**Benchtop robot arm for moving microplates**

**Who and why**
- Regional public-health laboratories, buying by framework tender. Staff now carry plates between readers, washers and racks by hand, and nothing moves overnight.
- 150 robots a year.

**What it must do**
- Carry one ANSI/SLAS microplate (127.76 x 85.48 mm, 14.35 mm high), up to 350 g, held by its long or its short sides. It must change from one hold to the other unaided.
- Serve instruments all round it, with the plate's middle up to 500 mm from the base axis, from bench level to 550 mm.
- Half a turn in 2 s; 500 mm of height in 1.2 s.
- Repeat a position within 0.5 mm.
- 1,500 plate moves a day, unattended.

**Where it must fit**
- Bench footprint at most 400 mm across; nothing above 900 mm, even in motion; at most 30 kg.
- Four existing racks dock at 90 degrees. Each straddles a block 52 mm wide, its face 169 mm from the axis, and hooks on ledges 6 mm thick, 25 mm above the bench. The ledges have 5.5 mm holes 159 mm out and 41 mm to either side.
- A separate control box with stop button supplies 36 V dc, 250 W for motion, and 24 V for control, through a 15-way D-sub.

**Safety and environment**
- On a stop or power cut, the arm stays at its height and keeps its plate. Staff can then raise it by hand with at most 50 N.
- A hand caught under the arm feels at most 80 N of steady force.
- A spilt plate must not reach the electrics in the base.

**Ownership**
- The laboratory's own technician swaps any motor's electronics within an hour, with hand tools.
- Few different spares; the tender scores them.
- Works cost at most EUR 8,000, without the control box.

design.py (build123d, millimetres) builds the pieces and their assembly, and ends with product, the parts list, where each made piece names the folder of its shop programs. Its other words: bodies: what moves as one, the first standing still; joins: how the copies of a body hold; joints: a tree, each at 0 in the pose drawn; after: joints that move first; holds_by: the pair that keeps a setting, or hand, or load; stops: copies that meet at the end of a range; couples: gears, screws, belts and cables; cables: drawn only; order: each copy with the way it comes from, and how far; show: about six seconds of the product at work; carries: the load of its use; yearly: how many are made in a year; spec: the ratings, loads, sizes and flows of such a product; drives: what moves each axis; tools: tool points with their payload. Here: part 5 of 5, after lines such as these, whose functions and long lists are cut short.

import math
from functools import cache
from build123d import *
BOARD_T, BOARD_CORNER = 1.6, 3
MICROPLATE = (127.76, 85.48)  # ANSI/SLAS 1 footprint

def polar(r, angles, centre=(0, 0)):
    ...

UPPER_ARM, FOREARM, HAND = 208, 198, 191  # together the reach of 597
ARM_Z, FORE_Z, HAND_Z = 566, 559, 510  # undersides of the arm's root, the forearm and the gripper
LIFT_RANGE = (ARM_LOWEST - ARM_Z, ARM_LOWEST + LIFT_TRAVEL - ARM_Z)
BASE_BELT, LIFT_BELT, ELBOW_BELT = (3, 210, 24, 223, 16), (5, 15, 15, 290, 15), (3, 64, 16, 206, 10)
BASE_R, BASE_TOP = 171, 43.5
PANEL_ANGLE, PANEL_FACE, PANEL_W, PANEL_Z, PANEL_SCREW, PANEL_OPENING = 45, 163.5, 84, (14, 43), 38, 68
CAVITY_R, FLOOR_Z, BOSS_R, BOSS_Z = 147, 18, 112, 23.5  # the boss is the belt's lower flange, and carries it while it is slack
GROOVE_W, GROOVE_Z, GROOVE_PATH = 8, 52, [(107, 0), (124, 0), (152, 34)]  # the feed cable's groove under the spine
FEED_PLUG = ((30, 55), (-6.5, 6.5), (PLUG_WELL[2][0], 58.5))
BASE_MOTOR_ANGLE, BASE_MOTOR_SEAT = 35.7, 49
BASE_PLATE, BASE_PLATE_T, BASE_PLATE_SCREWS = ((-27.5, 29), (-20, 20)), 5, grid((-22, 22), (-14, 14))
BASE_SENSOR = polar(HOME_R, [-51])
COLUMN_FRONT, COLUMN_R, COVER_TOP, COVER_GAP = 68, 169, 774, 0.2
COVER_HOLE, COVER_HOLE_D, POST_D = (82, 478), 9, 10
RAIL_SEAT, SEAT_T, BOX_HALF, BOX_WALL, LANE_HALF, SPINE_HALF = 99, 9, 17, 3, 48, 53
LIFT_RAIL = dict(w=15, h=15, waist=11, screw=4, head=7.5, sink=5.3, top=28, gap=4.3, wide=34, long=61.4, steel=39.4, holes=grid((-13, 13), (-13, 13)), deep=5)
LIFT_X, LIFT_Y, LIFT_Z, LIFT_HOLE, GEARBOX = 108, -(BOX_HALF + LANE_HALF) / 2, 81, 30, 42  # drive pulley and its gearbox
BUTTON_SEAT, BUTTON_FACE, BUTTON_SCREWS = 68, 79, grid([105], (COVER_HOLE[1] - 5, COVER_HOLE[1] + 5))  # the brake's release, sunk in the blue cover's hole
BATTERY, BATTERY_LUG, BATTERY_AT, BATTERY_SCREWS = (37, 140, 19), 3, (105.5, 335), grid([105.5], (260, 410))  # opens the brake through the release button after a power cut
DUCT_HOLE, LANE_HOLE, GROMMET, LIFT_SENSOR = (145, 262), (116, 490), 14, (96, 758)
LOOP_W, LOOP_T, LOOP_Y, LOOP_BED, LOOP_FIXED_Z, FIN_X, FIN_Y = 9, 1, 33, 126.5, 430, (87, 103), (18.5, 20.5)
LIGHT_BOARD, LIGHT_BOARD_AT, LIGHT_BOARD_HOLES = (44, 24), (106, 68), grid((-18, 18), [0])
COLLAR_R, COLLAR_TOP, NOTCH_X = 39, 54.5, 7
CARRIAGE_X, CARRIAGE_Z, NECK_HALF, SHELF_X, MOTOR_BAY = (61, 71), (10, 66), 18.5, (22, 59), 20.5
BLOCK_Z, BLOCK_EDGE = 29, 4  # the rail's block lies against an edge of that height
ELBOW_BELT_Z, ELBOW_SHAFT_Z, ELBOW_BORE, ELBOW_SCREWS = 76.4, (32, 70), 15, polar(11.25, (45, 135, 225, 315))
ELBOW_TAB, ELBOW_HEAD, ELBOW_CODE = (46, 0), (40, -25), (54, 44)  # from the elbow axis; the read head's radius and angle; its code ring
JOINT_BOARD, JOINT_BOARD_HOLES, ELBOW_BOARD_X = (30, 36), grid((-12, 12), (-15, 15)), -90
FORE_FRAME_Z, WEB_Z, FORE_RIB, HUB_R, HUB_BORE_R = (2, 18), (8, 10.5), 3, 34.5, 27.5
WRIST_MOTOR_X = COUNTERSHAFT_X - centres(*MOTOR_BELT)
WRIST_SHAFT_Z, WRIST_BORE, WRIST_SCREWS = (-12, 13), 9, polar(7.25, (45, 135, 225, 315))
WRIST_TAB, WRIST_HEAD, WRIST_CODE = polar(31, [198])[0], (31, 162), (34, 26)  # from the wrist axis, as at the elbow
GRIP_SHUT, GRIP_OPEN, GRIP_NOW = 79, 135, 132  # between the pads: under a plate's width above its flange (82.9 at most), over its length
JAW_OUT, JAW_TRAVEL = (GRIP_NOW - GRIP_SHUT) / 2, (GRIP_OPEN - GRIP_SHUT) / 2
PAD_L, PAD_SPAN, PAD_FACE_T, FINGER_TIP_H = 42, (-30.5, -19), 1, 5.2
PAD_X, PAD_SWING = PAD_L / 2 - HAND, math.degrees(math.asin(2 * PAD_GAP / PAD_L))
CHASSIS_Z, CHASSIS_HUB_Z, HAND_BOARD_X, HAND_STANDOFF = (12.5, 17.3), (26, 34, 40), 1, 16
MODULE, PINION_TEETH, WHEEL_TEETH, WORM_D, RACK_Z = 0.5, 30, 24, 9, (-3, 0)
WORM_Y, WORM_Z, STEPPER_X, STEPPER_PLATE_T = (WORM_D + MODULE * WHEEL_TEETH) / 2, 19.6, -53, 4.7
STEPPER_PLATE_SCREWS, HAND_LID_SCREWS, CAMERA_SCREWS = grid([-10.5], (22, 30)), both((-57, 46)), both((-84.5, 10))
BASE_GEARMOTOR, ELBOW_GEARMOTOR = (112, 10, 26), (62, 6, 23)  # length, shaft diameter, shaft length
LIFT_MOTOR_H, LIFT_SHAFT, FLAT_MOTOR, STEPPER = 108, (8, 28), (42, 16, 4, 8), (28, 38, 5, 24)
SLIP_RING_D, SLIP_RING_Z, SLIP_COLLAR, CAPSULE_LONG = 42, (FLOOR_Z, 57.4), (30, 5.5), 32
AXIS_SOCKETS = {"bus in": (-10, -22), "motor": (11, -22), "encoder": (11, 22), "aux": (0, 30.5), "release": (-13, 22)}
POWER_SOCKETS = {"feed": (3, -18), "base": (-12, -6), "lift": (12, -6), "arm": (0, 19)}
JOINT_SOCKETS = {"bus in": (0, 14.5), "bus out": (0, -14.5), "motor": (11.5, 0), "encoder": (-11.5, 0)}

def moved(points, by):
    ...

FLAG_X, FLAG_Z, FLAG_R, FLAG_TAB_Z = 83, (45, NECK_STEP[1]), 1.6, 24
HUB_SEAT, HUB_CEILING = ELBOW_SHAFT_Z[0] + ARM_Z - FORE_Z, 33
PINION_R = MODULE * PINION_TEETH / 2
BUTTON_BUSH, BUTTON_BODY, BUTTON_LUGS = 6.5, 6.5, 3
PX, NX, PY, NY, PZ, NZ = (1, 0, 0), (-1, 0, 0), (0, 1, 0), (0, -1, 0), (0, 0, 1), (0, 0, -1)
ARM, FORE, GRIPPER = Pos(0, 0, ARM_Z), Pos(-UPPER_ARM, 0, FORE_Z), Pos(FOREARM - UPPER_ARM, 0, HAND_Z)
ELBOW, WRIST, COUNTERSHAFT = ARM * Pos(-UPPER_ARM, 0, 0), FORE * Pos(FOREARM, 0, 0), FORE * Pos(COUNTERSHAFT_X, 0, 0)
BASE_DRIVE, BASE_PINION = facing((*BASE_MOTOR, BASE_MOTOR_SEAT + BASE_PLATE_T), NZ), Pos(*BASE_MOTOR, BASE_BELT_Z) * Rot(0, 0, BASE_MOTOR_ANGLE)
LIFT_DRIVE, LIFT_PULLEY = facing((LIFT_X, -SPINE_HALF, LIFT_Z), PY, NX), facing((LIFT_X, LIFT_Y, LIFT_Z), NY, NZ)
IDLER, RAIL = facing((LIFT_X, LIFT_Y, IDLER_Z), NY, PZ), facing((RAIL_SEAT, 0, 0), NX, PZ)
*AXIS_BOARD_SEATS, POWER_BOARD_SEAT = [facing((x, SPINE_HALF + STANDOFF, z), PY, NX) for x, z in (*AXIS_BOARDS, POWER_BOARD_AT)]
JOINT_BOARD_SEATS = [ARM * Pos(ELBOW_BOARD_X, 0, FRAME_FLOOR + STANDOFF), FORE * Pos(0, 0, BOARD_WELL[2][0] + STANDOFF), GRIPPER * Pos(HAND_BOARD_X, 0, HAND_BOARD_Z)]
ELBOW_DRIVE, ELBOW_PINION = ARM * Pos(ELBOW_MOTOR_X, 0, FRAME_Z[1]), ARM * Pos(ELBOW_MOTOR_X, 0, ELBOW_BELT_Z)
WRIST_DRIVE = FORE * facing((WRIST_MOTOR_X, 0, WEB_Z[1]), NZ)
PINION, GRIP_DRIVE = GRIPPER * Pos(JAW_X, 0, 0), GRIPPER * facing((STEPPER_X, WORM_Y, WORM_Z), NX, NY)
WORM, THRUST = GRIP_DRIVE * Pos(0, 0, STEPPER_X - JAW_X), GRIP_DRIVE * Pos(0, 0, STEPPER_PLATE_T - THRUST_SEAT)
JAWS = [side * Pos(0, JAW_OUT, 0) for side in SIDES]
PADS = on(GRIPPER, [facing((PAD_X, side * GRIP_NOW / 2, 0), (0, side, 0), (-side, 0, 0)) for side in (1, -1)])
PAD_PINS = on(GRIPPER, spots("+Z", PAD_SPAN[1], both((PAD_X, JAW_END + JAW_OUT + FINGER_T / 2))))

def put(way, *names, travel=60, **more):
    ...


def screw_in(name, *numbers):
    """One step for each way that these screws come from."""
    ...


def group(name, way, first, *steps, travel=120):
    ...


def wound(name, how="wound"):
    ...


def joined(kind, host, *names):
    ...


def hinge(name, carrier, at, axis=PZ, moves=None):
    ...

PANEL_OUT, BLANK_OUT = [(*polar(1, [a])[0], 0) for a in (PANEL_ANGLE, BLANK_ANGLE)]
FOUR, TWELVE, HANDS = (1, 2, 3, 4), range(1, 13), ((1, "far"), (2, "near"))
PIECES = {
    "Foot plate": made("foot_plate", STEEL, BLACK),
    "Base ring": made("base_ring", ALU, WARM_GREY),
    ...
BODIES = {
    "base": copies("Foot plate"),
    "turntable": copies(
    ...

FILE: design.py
JOINS = [
    *joined("press", "Base ring", "Ring dowel", "Nest dowel"), *joined("press", "Centre disc", ("Nest dowel", 2)), *joined("solder", "Interface board", "Power socket", ("Data jack", 1, 2)),
    *joined("snap", "Spine", ("Duct grommet", 1, 2), "Lane grommet"), *joined("press", "Deck", ("Spine dowel", 1, 2)), *joined("rests", "Deck", "Feed plug"),
    *joined("glue", "Idler axle", "Idler sleeve"), *joined("press", "Cover bracket", "Bracket nut"),
    *joined("glue", "Blue cover", "Lower blue post", "Middle blue post", "Upper blue post"), *joined("glue", "Grey cover", "Lower grey post", "Middle grey post", "Upper grey post"),
    *joined("press", "Carriage", ("Frame dowel", 1, 2)), *joined("glue", "Arm frame", ("Elbow outer ring", 1, 2)),
    *joined("glue", "Elbow shaft", "Elbow slip ring"), *joined("glue", "Elbow pulley", ("Elbow flange", 1, 2), "Elbow code ring"), *joined("press", "Fore frame", ("Collar dowel", 1, 2)),
    *joined("glue", "Wrist barrel", ("Wrist outer ring", 1, 2)), *joined("glue", "Wrist motor shaft", "Wrist pinion"), *joined("press", "Compound pulley", "Countershaft wheel"),
    *joined("press", "Countershaft stud", "Countershaft bridge"), *joined("glue", "Compound pulley", ("Small outer ring", 1, 2)),
    *joined("glue", "Wrist shaft", "Wrist slip ring"), *joined("glue", "Wrist pulley", ("Wrist flange", 1, 2), "Wrist code ring"),
    *joined("glue", "Gripper chassis", ("Small outer ring", 3)), *joined("glue", "Gripper pan", ("Small outer ring", 4)), *joined("press", "Grip pinion", ("Small inner ring", 3)),
    *joined("press", "Gripper chassis", ("Pan dowel", 1, 2)), *joined("glue", "Stepper plate", "Thrust seat"),
    *[join for k, _ in HANDS for join in joined("glue", ("Pad block", k), ("Grip face", k)) + joined("press", ("Pad block", k), ("Pad pin", k))],
    *[join for k, _ in HANDS for join in joined("press", ("Jaw", k), ("Finger dowel", 2 * k - 1, 2 * k))],
    # The brass inserts are melted into their bosses with a hot tip
    *joined("press", "Arm cover", ("Arm insert", 1, 2)), *joined("press", "Fore cover", ("Fore insert", *FOUR)), *joined("press", "Gripper lid", ("Gripper insert", 1, 2)),
]


def bearing_in(way, size, k):
    return put(way, (f"{size} outer ring", k), (f"{size} inner ring", k), travel=40)


ORDER = [
    {"put": ["Base ring-1"]}, put(NZ, "Foot plate"), *screw_in("Foot screw"), put(PZ, "Ring dowel", "Nest dowel"), put(PZ, "Ring pulley"), *screw_in("Ring pulley screw"), *screw_in("Home flag screw"),
    *group("post", PZ, ["Nest post"], put(PZ, "Base slip ring", "Base slip rotor"), *screw_in("Slip ring screw")), *screw_in("Nest post screw"),
    put(PZ, "Main bearing outer ring", "Main bearing inner ring"), *screw_in("Main bearing screw"),
    *group("panel", PANEL_OUT, ["Interface board"], put(PANEL_OUT, "Power socket", ("Data jack", 1, 2)), put(PANEL_OUT, "Connector panel"), put(PANEL_OUT, ("Jack post", 1, 2))),
    # The base stands on blocks. A fitting pin of the pinion's size is pushed up through its floor, and the belt is laid round ring pulley and pin
    *screw_in("Panel screw", 1, 2), wound("Base belt"),
    # The feed cable is threaded from the plug's well through the underpass before the spine covers its groove; then its far contacts go into their housing
    *group("column", PZ, ["Deck"], put(PZ, "Base home sensor"), put(NZ, "Sensor nut"), put(PZ, ("Spine dowel", 1, 2)), put(PZ, "Spine"), *screw_in("Spine bolt")),
    *screw_in("Deck screw"), *screw_in("Slip tab screw"), put(PZ, "Feed plug"), put(PY, "Duct grommet", "Lane grommet"), put(NY, ("Duct grommet", 2)),
    put(PZ, "Buffer post"), put(PZ, "Buffer"), put(NX, "Lift rail"), *screw_in("Rail screw"), put(PZ, "Lift block", travel=250),
    *group("carriage", NX, ["Carriage"], put(PZ, ("Frame dowel", 1, 2)), put(PX, "Belt clamp"), *screw_in("Belt clamp screw"), put(PY, "Lift flag"), *screw_in("Flag screw"),
           put(PX, "Loop clamp"), *screw_in("Flag clamp screw"), put(NX, ("Flag clamp nut", 1, 2), travel=8)), *screw_in("Carriage screw"),
    put(NX, ("Loop clamp", 2)), *screw_in("Lane clamp screw"), *group("idler", PZ, ["Idler axle"], put(PY, "Idler sleeve", "Idler wheel")),
    wound("Lift belt"),  # the endless belt is clamped on the bench and comes in with the carriage; it is listed where it goes round the idler
    *group("lift drive", NY, ["Lift motor", "Lift motor shaft"], put(PY, "Lift pulley"), *screw_in("Lift pulley screw")), *screw_in("Lift drive screw"),
    put(PZ, ("Slot lip", 1, 2), travel=720), *screw_in("Lip screw"),
    # The deck's window is turned over the fitting pin. The pinion has no lower flange: it goes down on the pin's end and takes its place in the loop,
    # which is watched through the blank plate's opening. The pin drops out below, and the jack tightens the belt
    *group("base drive", PZ, ["Base motor", "Base motor shaft"], put(NZ, "Base motor plate"), *screw_in("Base gearhead screw"), put(NZ, "Base pinion"), *screw_in("Base pinion screw")),
    *screw_in("Jack screw"), *screw_in("Base drive screw"), put(BLANK_OUT, "Blank plate"), *screw_in("Panel screw", 3, 4),
    *group("column top", PZ, ["Top plate"], put(NZ, ("Buffer", 2)), put(PZ, "Light board"), *screw_in("Column board screw", 13, 14)), *screw_in("Top plate screw"), *screw_in("Tension screw"),
    put(PY, "Lift home sensor"), put(PY, ("Sensor nut", 2)),
    put(PY, ("Column standoff", *TWELVE)), put(PY, ("Axis board", 1, 2), "Power board"), *screw_in("Column board screw", *TWELVE),
    *group("bracket", NY, ["Cover bracket"], put(PY, "Bracket nut")), *screw_in("Bracket screw"),
    *group("release", NY, ["Button bracket"], put(PY, "Release button"), put(NY, "Button nut")), *screw_in("Button bracket screw"),
    put(NY, "Battery"), *screw_in("Battery screw"),
    # A joint's bearings slide into their bore and onto their shaft: the shim is tried dry, and then the outer rings are bonded
    put(PZ, "Arm frame"), *screw_in("Arm frame screw"), bearing_in(PZ, "Elbow", 1), put(PZ, "Elbow spacer", "Elbow sleeve"), put(PZ, "Elbow shim"), bearing_in(PZ, "Elbow", 2),
    *group("elbow drive", PZ, ["Elbow motor", "Elbow motor shaft"], put(PZ, "Elbow motor plate"), *screw_in("Elbow gearhead screw"), put(PZ, "Elbow pinion"), *screw_in("Elbow pinion screw")),
    *screw_in("Elbow drive screw"), put(PZ, "Read head"), *screw_in("Elbow sensor screw"),
    *group("elbow hub", NZ, ["Elbow collar"], put(PZ, "Elbow shaft"), *screw_in("Collar screw")),
    *group("elbow wheel", PZ, ["Elbow pulley"], put(NZ, "Elbow flange"), put(PZ, ("Elbow flange", 2)), put(NZ, "Elbow code ring")), *screw_in("Elbow pulley screw"), wound("Elbow belt"),
    put(PZ, "Tab post"), put(PZ, "Elbow slip ring", "Elbow slip core"), *screw_in("Elbow tab screw"),
    put(PZ, ("Board standoff", *FOUR)), put(PZ, "Joint board"), *screw_in("Elbow board screw"), put(NZ, "Arm pan"), *screw_in("Arm pan screw"),
    *group("arm hood", PZ, ["Arm cover"], put(NZ, ("Arm insert", 1, 2)), put(NZ, ("Arm post", 1, 2))), *screw_in("Arm cover screw"),
    *group("forearm", NZ, ["Fore frame"], put(PZ, ("Collar dowel", 1, 2)), put(NZ, "Wrist barrel"), *screw_in("Barrel yoke screw"), *screw_in("Barrel screw"),
           bearing_in(NZ, "Wrist", 1), put(PZ, "Wrist sleeve"), put(PZ, "Wrist shim"), bearing_in(PZ, "Wrist", 2),
           put(PZ, "Wrist motor", "Wrist motor shaft"), *screw_in("Wrist motor screw"), put(NZ, "Wrist pinion"),
           *group("wrist wheel", PZ, ["Wrist pulley"], put(NZ, "Wrist flange"), put(PZ, ("Wrist flange", 2), "Wrist code ring"), put(NZ, "Wrist shaft"), *screw_in("Wrist pulley screw")),
           # The stud is pressed into its bridge on the bench. Its bearings slide on from below, and the screw clamps them while the lower outer ring's bond is wet
           wound("Wrist belt"), *group("bridge", PZ, ["Countershaft bridge"], put(NZ, "Countershaft stud")), *screw_in("Bridge screw"),
           *group("countershaft", NZ, ["Compound pulley"], put(NZ, "Countershaft wheel"), bearing_in(PZ, "Small", 2)),
           put(NZ, "Stud sleeve"), bearing_in(NZ, "Small", 1), put(NZ, "Stud washer"), *screw_in("Stud screw"),
           wound("Wrist motor belt"), put(PZ, ("Read head", 2)), *screw_in("Wrist sensor screw"),
           put(PZ, "Wrist slip ring", "Wrist slip core"), *screw_in("Wrist tab screw"), put(PZ, ("Board standoff", 5, 6, 7, 8)), put(PZ, ("Joint board", 2)), *screw_in("Wrist board screw"),
           *group("fore hood", PZ, ["Fore cover"], put(NZ, ("Fore insert", *FOUR)))),
    *screw_in("Fore frame screw"), put(NX, "Fore end cap"), put(NZ, "Fore lid"), *screw_in("Fore lid screw"), *screw_in("Fore cover screw"),
    *group("gripper", NZ, ["Gripper chassis"], put(NZ, ("Pan dowel", 1, 2)), *group("grip spindle", NZ, ["Grip pinion"], bearing_in(PZ, "Small", 3)), put(PZ, "Worm wheel"), *screw_in("Worm wheel screw"),
           *group("grip drive", PZ, ["Grip motor", "Grip motor shaft"], put(NX, "Stepper plate"), *screw_in("Stepper screw"), put(NX, "Thrust seat", "Thrust race"), put(NX, "Worm"), *screw_in("Worm screw")),
           *screw_in("Stepper plate screw"), put(PZ, "Camera"), *screw_in("Camera screw"),
           *group("gripper hood", PZ, ["Gripper lid"], put(NZ, ("Gripper insert", 1, 2))), *screw_in("Gripper lid screw")),
    *screw_in("Chassis screw"), put(NZ, ("Gripper standoff", *FOUR)), put(NZ, ("Joint board", 3)), *screw_in("Gripper board screw"), put(NZ, "Gripper housing"), *screw_in("Housing screw"),
    # Rails and blocks slide in through the jaws' ways; each rail is held against its groove's front wall while its screws are tightened
    put(PY, "Grip rail"), put(NY, ("Grip rail", 2)), put(NZ, ("Grip rail screw", *FOUR), travel=30), put(PY, "Grip block"), put(NY, ("Grip block", 2)),
    *group("far jaw", NZ, ["Jaw"], put(PY, ("Finger dowel", 1, 2))), *group("near jaw", NZ, [("Jaw", 2)], put(NY, ("Finger dowel", 3, 4))),
    *screw_in("Jaw screw"), *group("gripper floor", NZ, ["Gripper pan"], bearing_in(PZ, "Small", 4)), *screw_in("Gripper pan screw"),
    *group("far finger", PY, ["Pad block"], put(NY, "Grip face"), put(PZ, "Finger"), put(PZ, "Pad pin")),
    *group("near finger", NY, [("Pad block", 2)], put(PY, ("Grip face", 2)), put(PZ, ("Finger", 2)), put(PZ, ("Pad pin", 2))), *screw_in("Finger screw"),
    *group("blue side", NY, ["Blue cover"], put(PY, "Lower blue post", "Middle blue post", "Upper blue post")),
    *screw_in("Lower blue screw"), *screw_in("Middle blue screw"), *screw_in("Upper blue screw"),
    *group("grey side", PY, ["Grey cover"], put(NY, "Lower grey post", "Middle grey post", "Upper grey post")),
    *screw_in("Lower grey screw"), *screw_in("Middle grey screw"), *screw_in("Upper grey screw"),
    put(PZ, "Light band"), put(PZ, "Cap"), *screw_in("Cap screw"), *group("nest", PZ, ["Centre disc"], put(NZ, ("Nest dowel", 2))), *screw_in("Disc screw"),
]

# Supply: the control box, which is left out, feeds two rails and the brake's line through the D-sub socket.
#   36 V, 7 A (10 A peak) for the motors. The stop button drops a safety relay in the box: one contact cuts this rail, a second one the brake's line.
#   That line (24 V, 0.25 A) has a core of its own to the lift's board. There it passes a switch and a diode to the brake's coil, which returns to ground.
#   The switch conducts only while the controller asks for it and the lift's own fused 36 V is up. So the stop, a blown fuse, a shorted bridge or a controller in reset each let the brake close.
#   While the release button in the blue cover is held, the logic rail feeds the coil through a second diode, and the arm (34 N) is lifted by hand, after a stop too.
#   After a power cut the battery feeds the button through a diode in its own lead, and returns by a third core of the button's. The second diode stands ahead of the button, and keeps the battery off the logic rail.
#   24 V, 1 A for logic, encoders, sensors, camera and light; it stays on. Each drive board makes 5 V and 3.3 V from either rail.
# The box holds a fuse for each of the three (10 A, 0.5 A, 2 A), the mains fuse and earth, and the resistor that takes what the motors give back in braking.
# Up to the power board the 36 V rail and its return each have five contacts of 2 A, five ways of 3 A in the slip ring, and two cores of AWG 18.
# There it branches through slow fuses: 5 A to the base's drive and 6.3 A to the lift's (AWG 20, plugs for 8.5 A), 3.15 A to the arm, whose 24 V has 0.5 A.
# The arm's bus (both rails, their return, RS-485) runs from board to board in seven PTFE wires of AWG 26, up the lift as a flat cable. Its 36 V has two of them, two contacts of 2 A,
#   three ways of the elbow's slip ring and four of the wrist's: 4 A at the least, and the boards hold their sum to 3 A.
# No lead in the column fits a socket that would harm it: the feed's plug has eight ways, the two branches' six with one pin-out, the arm's seven, and the motors' are of another series (6.5 A).
# Every drive board has four half bridges for 65 V and 5 A.
#   Base motor 60 W (4.2 A peak), its encoder with the Hall sensors, and the base home sensor: axis board 1, a cable each.
#   Lift motor 100 W (5 A peak) with the brake, its encoder with the Hall sensors, the release button, the lift home sensor and the light board: axis board 2.
#   The Hall sensors give the rotor's sector at power-up, so the lift's drive takes the arm's weight before the brake opens.
#   Elbow motor 40 W (2.8 A peak) with encoder, and read head 1: joint board 1. Wrist motor 30 W (2.6 A peak) with encoder, and read head 2: joint board 2.
#   The read heads give both angles at power-up, so the folded arm never has to search for a mark.
#   Grip stepper (0.67 A) with encoder, and the camera: joint board 3.
def laid(body, frame, d, *corners):
    """Straight runs between corners, with bends of a little over three diameters."""
    points = [(frame * Pos(*c)).position for c in corners]
    ways = [(b - a).normalized() for a, b in zip(points, points[1:])]
    through = [(points[0], ways[0])]
    for corner, a, b in zip(points[1:], ways, ways[1:]):
        back = 3.2 * d * math.tan(math.radians(a.get_angle(b)) / 2)
        through += [(corner - a * back, a), (corner + b * back, b)]
    return [[body, list(p), list(way)] for p, way in [*through, (points[-1], ways[-1])]]


def cable(body, frame, d, *corners):
    return {"d": d, "finish": "black rubber", "through": laid(body, frame, d, *corners)}


def leaves(board, socket, out=14):
    """A socket of a column board (base, lift, power), and a point that far out from it."""
    seat_, sockets = [*[(at, AXIS_SOCKETS) for at in AXIS_BOARD_SEATS], (POWER_BOARD_SEAT, POWER_SOCKETS)][board]
    return [tuple((seat_ * Pos(*sockets[socket], BOARD_T + 7 + far)).position) for far in (0, out)]


def rises(board, socket, z):
    """A socket of a joint board, and the point over it at which its lead turns."""
    x, y = moved([JOINT_SOCKETS[socket]], ((ELBOW_BOARD_X, 0, HAND_BOARD_X)[board], 0))[0]
    return (x, y, JOINT_BOARD_SEATS[board].position.Z - (ARM_Z, FORE_Z, HAND_Z)[board] + BOARD_T + 4), (x, y, z)


COLUMN, DUCT_X, DUCT_Z = Pos(), *DUCT_HOLE
LOOP_FIXED, LOOP_MOVING, LOOP_BEND_Z = LOOP_BED - LOOP_T / 2, FLAG_X + LOOP_T / 2, 334  # the bend's middle goes from 95 to 406 with the lift
LOOP_R, FOLD_Y, FOLD_Z = (LOOP_FIXED - LOOP_MOVING) / 2, NECK_HALF + 0.7, FLAG_Z[0] - LOOP_W / 2 - 0.5  # over its clamp it is folded, and runs on edge along the carriage
LOOP = [(LOOP_FIXED, 0, NZ), (LOOP_FIXED - LOOP_R, LOOP_R, NX), (LOOP_MOVING, 0, PZ)]
FEED_D, FEED_Z, BASE_MOTOR_TOP = 6, GROOVE_Z + 3.2, BASE_MOTOR_SEAT + BASE_PLATE_T + BASE_GEARMOTOR[0]
BUTTON_TAIL = BUTTON_SEAT - BUTTON_BODY - BUTTON_LUGS / 2
WIRE, SPARE_Z = 1.2, HUB_CEILING - 1.5  # leads of wires that lie side by side; the level of the spare turn in the elbow's collar
CABLES = [
    # The plug on the interface board points down, outside the pinion's path, and its wires stay under the base's floor
    cable("base", Rot(0, 0, PANEL_ANGLE), 1.4, (147.5, 0, 22), (147.5, 0, 14), (137, 0, 14), (126, 0, 6), (18, 0, 6), (18, 0, FLOOR_Z), (14, 0, FLOOR_Z + 4)),
    cable("turntable", COLUMN, 1.4, (SLIP_RING_D / 2, 0, 52), (FEED_PLUG[0][0], 0, 52)),
    cable("turntable", COLUMN, FEED_D, (FEED_PLUG[0][1], 0, 52), (100, 0, 52), (112, 0, FEED_Z), *[(x, y, FEED_Z) for x, y in GROOVE_PATH[1:]],
          (153, 36, 300), (140, 84, 381), (130, 95, 381), *leaves(2, "feed", 28)[::-1]),
    cable("turntable", COLUMN, 4, *leaves(2, "base", 23), (132, 86, 368), (134, 86, 215), *leaves(0, "bus in", 23)[::-1]),
    cable("turntable", COLUMN, 4, *leaves(2, "lift", 25), (84, 93.6, 365), (88, 95, 335), *leaves(1, "bus in", 25)[::-1]),
    cable("turntable", COLUMN, 3, *leaves(0, "motor", 20), (98, 87, BASE_MOTOR_TOP)),
    cable("turntable", COLUMN, 3, *leaves(0, "encoder", 18), (104, 85.6, 190), (104, 85.6, BASE_MOTOR_TOP)),
    cable("turntable", COLUMN, 3, *leaves(0, "aux", 20), (DUCT_X - 6, 78, 250), (DUCT_X - 2.2, 50, DUCT_Z - 2.2), (DUCT_X - 2.2, -55, DUCT_Z - 2.2), (DUCT_X - 9, -85, 150),
          (120, -104, 125), (BASE_SENSOR[0][0], -101, 105), (*BASE_SENSOR[0], 88), (*BASE_SENSOR[0], FLOOR_Z + 53.2)),
    cable("turntable", COLUMN, 4, *leaves(1, "motor", 22), (DUCT_X - 5, 76, 290), (DUCT_X - 2.2, 48, DUCT_Z + 2.2), (DUCT_X - 2.2, -48, DUCT_Z + 2.2), (DUCT_X - 2, -72, 235),
          (DUCT_X - 2, -72, 170), (LIFT_X + 19.5, -72, 170)),
    cable("turntable", COLUMN, 3, *leaves(1, "encoder", 16), (DUCT_X, 70, 320), (DUCT_X + 2.2, 48, DUCT_Z + 2.2), (DUCT_X + 2.2, -45, DUCT_Z + 2.2), (DUCT_X + 3, -62, 235),
          (DUCT_X + 3, -62, 200), (LIFT_X + 18, -70, 200)),
    cable("turntable", COLUMN, 3, *leaves(1, "aux", 14), (84, 82, 372), (82, 84, 420), (92, 88, LIFT_SENSOR[1] - 30), (LIFT_SENSOR[0], 88, LIFT_SENSOR[1]), (LIFT_SENSOR[0], LANE_HALF + 29.5, LIFT_SENSOR[1])),
    cable("turntable", COLUMN, 3, *leaves(1, "aux", 14), (131, 76, 372), (133, 76, 420), (118, 72, 700), (*LIGHT_BOARD_AT, 740), (*LIGHT_BOARD_AT, COVER_TOP - 3)),
    cable("turntable", COLUMN, 2.5, *leaves(1, "release", 12), (DUCT_X - 8, 78, 335), (DUCT_X + 4, 60, DUCT_Z + 8), (DUCT_X + 2.2, 42, DUCT_Z - 2.2), (DUCT_X + 2.2, -38, DUCT_Z - 2.2),
          (DUCT_X - 5, -BUTTON_TAIL, 300), (122, -BUTTON_TAIL, 460), (COVER_HOLE[0], -BUTTON_TAIL, 460), (COVER_HOLE[0], -BUTTON_TAIL, COVER_HOLE[1])),
    cable("turntable", COLUMN, 1.4, (BATTERY_AT[0] - 15, -BUTTON_TAIL, BATTERY_AT[1] + BATTERY[1] / 2), (BATTERY_AT[0] - 15, -BUTTON_TAIL, 415),
          (COVER_HOLE[0] - 2.5, -BUTTON_TAIL, 432), (COVER_HOLE[0] - 2.5, -BUTTON_TAIL, COVER_HOLE[1] - 1)),
    # The lift's loop, a flat high-flex cable 9 x 1, rolls in the spine's grey lane between its two clamps, at 21 times its thickness; its width keeps it in its plane
    {"d": LOOP_T, "finish": "black rubber", "through":
        laid("turntable", COLUMN, LOOP_T, *leaves(2, "arm", 23), (LANE_HOLE[0] + 1, 91, 445), (LANE_HOLE[0], 88, LANE_HOLE[1]), (LANE_HOLE[0], LOOP_Y, LANE_HOLE[1]),
             (LOOP_FIXED, LOOP_Y, LOOP_FIXED_Z + 20), (LOOP_FIXED, LOOP_Y, LOOP_FIXED_Z - 10))
        + [["turntable", [x, LOOP_Y, LOOP_BEND_Z - sag], list(way)] for x, sag, way in LOOP]
        + laid("upper arm", ARM, LOOP_T, (LOOP_MOVING, LOOP_Y, FLAG_TAB_Z - 5), (LOOP_MOVING, LOOP_Y, FOLD_Z), (LOOP_MOVING, FOLD_Y, FOLD_Z), (SHELF_X[1], FOLD_Y, FOLD_Z),
               (-35, FOLD_Y, 54), (-62, 14.5, 68), *rises(0, "bus in", 68)[::-1])},

    cable("upper arm", ARM, 3, *rises(0, "motor", 67), (-20, -6, 64), (0, -14, 46), (27, -16.5, 46), (27, -16.5, 12)),
    cable("upper arm", ARM, 2, *rises(0, "encoder", 69), (-78, -6, 69), (-45, -9, 69), (-5, -18.6, 53), (30.6, -18.6, 53), (30.6, -18.6, 12)),
    cable("upper arm", ARM, 2, *rises(0, "encoder", 67.7), (-155, -24.7, 67.7), (*polar(ELBOW_HEAD[0] + 3, ELBOW_HEAD[1:], (-UPPER_ARM, 0))[0], 67.7)),
    cable("upper arm", ARM, 3, *rises(0, "bus out", 87.5), (-165, -9, 87.5), (ELBOW_BORE / 2 - UPPER_ARM, -1.5, 87.5)),
    # The elbow's lead has 100 mm to spare: it is plugged in while the forearm hangs under the collar, and then lies in a turn against the collar's ceiling
    cable("forearm", FORE, WIRE, (0, 0, ARM_Z - FORE_Z + ELBOW_SHAFT_Z[1] - CAPSULE_LONG), *[(x, y, SPARE_Z) for x, y in [(0, 0), *polar(22, range(0, -226, -45))]], *rises(1, "bus in", SPARE_Z)[::-1]),
    cable("forearm", FORE, WIRE, *rises(1, "motor", 28.4), (34, 0, 28.4), (WRIST_MOTOR_X - 15, 0, 25)),
    cable("forearm", FORE, WIRE, *rises(1, "encoder", 26), (2, 7.5, 26), (30, 7.5, 26), (WRIST_MOTOR_X - 14, 5, 24.5)),
    cable("forearm", FORE, WIRE, *rises(1, "encoder", 28), (10, 10, 28), (84, 10, 28), (135, 12, 24.6), (150, 12, 24), (*polar(WRIST_HEAD[0] + 3, WRIST_HEAD[1:], (FOREARM, 0))[0], 20)),
    cable("forearm", FORE, WIRE, *rises(1, "bus out", 28), (16, -12, 28), (84, -6, 28), (150, -3, 24.4), (175, 0, 20.6), (FOREARM - WRIST_BORE / 2, 0, 20.6)),
    cable("gripper", GRIPPER, WIRE, (0, 0, FORE_Z - HAND_Z + WRIST_SHAFT_Z[1] - CAPSULE_LONG), (0, 0, 22), *rises(2, "bus in", 22)[::-1]),
    cable("gripper", GRIPPER, WIRE, *rises(2, "motor", 24), (8, 9.5, 24), (STEPPER_X + STEPPER[1], 9.5, 24)),
    cable("gripper", GRIPPER, WIRE, *rises(2, "encoder", 21.2), (STEPPER_X + STEPPER[1], 2, 21.2)),
    cable("gripper", GRIPPER, WIRE, *rises(2, "bus out", 24), (-5, -23.4, 24), (CAMERA_SCREWS[0][0], -23.4, 24), (CAMERA_SCREWS[0][0], -14, 24)),
]

GRIP_PEAK, PAYLOAD = 17, 0.35  # newtons at each pad, to which the drive limits its current; kilograms
JAW_RANGE, PINION_TURN = [-JAW_OUT, JAW_TRAVEL - JAW_OUT], -math.degrees(1 / PINION_R)

product = {
    "name": "Four-axis microplate mover",
    "yearly": 150,
    "pieces": PIECES,
    "bodies": BODIES,
    "joins": JOINS,
    "joints": [
        hinge("base", "base", Pos(0, 0, BASE_TOP), moves="turntable"),
        {"name": "lift", "type": "slide", "on": "turntable", "moves": "upper arm", "at": [RAIL_SEAT - LIFT_RAIL["h"], 0, ARM_Z + BLOCK_Z], "axis": list(PZ), "range": list(LIFT_RANGE),
         "after": {"elbow": 180}},  # the gripper hangs below the arm's root: it must be out past the base for the lowest heights
        hinge("elbow", "upper arm", ELBOW * Pos(0, 0, COLLAR_TOP), moves="forearm"),
        {**hinge("wrist", "forearm", WRIST, moves="gripper"), "after": {"elbow": 180}},  # with the arm folded, the fingers can't pass the column
        {"name": "grip", "type": "slide", "on": "gripper", "moves": "far jaw", "at": list(JAWS[0].position), "axis": list(PY), "range": JAW_RANGE},
        {"name": "near jaw", "type": "slide", "on": "gripper", "moves": "near jaw", "at": list(JAWS[1].position), "axis": list(NY), "range": JAW_RANGE},
        *[{**hinge(f"{side} pad", f"{side} jaw", pin), "range": [-PAD_SWING, PAD_SWING], "holds_by": "load"} for (_, side), pin in zip(HANDS, PAD_PINS)],
        hinge("base pinion", "turntable", BASE_PINION), hinge("lift pulley", "turntable", LIFT_PULLEY, PY), hinge("idler", "turntable", IDLER, PY),
        hinge("elbow pinion", "upper arm", ELBOW_PINION), hinge("countershaft", "forearm", COUNTERSHAFT * Pos(0, 0, WEB_Z[1])), hinge("wrist pinion", "forearm", WRIST_DRIVE),
        hinge("grip pinion", "gripper", PINION), hinge("worm", "gripper", WORM, NX),
    ],
    "stops": [
        {"joint": "lift", "at": LIFT_RANGE[0], "between": ["Carriage-1", "Buffer-1"]}, {"joint": "lift", "at": LIFT_RANGE[1], "between": ["Carriage-1", "Buffer-2"]},
        {"joint": "grip", "at": JAW_RANGE[0], "between": ["Jaw-1", "Jaw-2"]}, {"joint": "grip", "at": JAW_RANGE[1], "between": ["Jaw-1", "Gripper pan-1"]},
        *[{"joint": f"{side} pad", "at": at, "between": [f"Pad block-{k}", f"Finger-{k}"]} for k, side in HANDS for at in (-PAD_SWING, PAD_SWING)],
    ],
    "couples": [
        {"follows": "base pinion", "drive": "base", "between": ["Base pinion-1", "Ring pulley-1"], "belt": "Base belt-1"},
        {"follows": "lift pulley", "drive": "lift", "ratio": 360 / (LIFT_BELT[0] * LIFT_BELT[1]), "between": ["Lift pulley-1", "Belt clamp-1"], "belt": "Lift belt-1"},
        {"follows": "idler", "drive": "lift pulley", "between": ["Idler wheel-1", "Lift pulley-1"], "belt": "Lift belt-1"},
        {"follows": "elbow pinion", "drive": "elbow", "between": ["Elbow pinion-1", "Elbow pulley-1"], "belt": "Elbow belt-1"},
        {"follows": "countershaft", "drive": "wrist", "between": ["Compound pulley-1", "Wrist pulley-1"], "belt": "Wrist belt-1"},
        {"follows": "wrist pinion", "drive": "countershaft", "between": ["Wrist pinion-1", "Countershaft wheel-1"], "belt": "Wrist motor belt-1"},
        {"follows": "grip pinion", "drive": "grip", "ratio": PINION_TURN, "between": ["Grip pinion-1", "Jaw-1"]},
        {"follows": "near jaw", "drive": "grip pinion", "ratio": 1 / PINION_TURN, "between": ["Jaw-2", "Grip pinion-1"]},
        {"follows": "worm", "drive": "grip pinion", "ratio": -WHEEL_TEETH, "between": ["Worm-1", "Worm wheel-1"]},
    ],
    "drives": [
        {"joint": "base", "by": ["Base motor-1", "Base motor shaft-1"], "rated": 13, "peak": 26, "speed": 180},
        # The lift's peak is the motor's own, which the frame bears. Its drive limits the upward pull to 100 N; downward it adds no more than 20 N to the arm's weight, and stops on a following error
        {"joint": "lift", "by": ["Lift motor-1", "Lift motor shaft-1"], "rated": 115, "peak": 170, "speed": 750, "brake": True},
        {"joint": "elbow", "by": ["Elbow motor-1", "Elbow motor shaft-1"], "rated": 2.5, "peak": 5, "speed": 360},
        {"joint": "wrist", "by": ["Wrist motor-1", "Wrist motor shaft-1"], "rated": 0.8, "peak": 1.6, "speed": 720},
        {"joint": "grip", "by": ["Grip motor-1", "Grip motor shaft-1"], "rated": 15, "peak": GRIP_PEAK, "speed": 30},
    ],
    "tools": [{"on": "Gripper chassis-1", "at": list((GRIPPER * Pos(-HAND, 0, sum(PAD_SPAN) / 2)).position), "payload_kg": PAYLOAD}],
    "carries": [{"on": ["Grip face-1", "Grip face-2"], "newtons": 12 * PAYLOAD}],  # with the lift speeding up
    "cables": CABLES,
    "order": ORDER,
    "show": [
        {"move": {"elbow": -150, "wrist": 150}, "seconds": 1.2},
        {"move": {"lift": -400}, "seconds": 1},
        {"move": {"grip": (MICROPLATE[1] - GRIP_NOW) / 2}, "seconds": 0.8},
        {"move": {"lift": 60, "elbow": -40, "wrist": 40}, "seconds": 1},
        {"move": {"base": 180}, "seconds": 1.2},
        {"move": {"lift": -150, "elbow": -180, "wrist": 180}, "seconds": 1},
        {"move": {"grip": 0}, "seconds": 0.8},
    ],
    "spec": {"size": [None, 2 * BASE_R, 800], "grams": 25000, "volts": 36, "watts": 250,
             "loads": [{"on": f"Grip face-{k}", "newtons": GRIP_PEAK, "way": list(way), "at": list((pad * Pos(0, sum(PAD_SPAN) / 2, 0)).position)} for k, way, pad in zip((1, 2), (PY, NY), PADS)]},
}
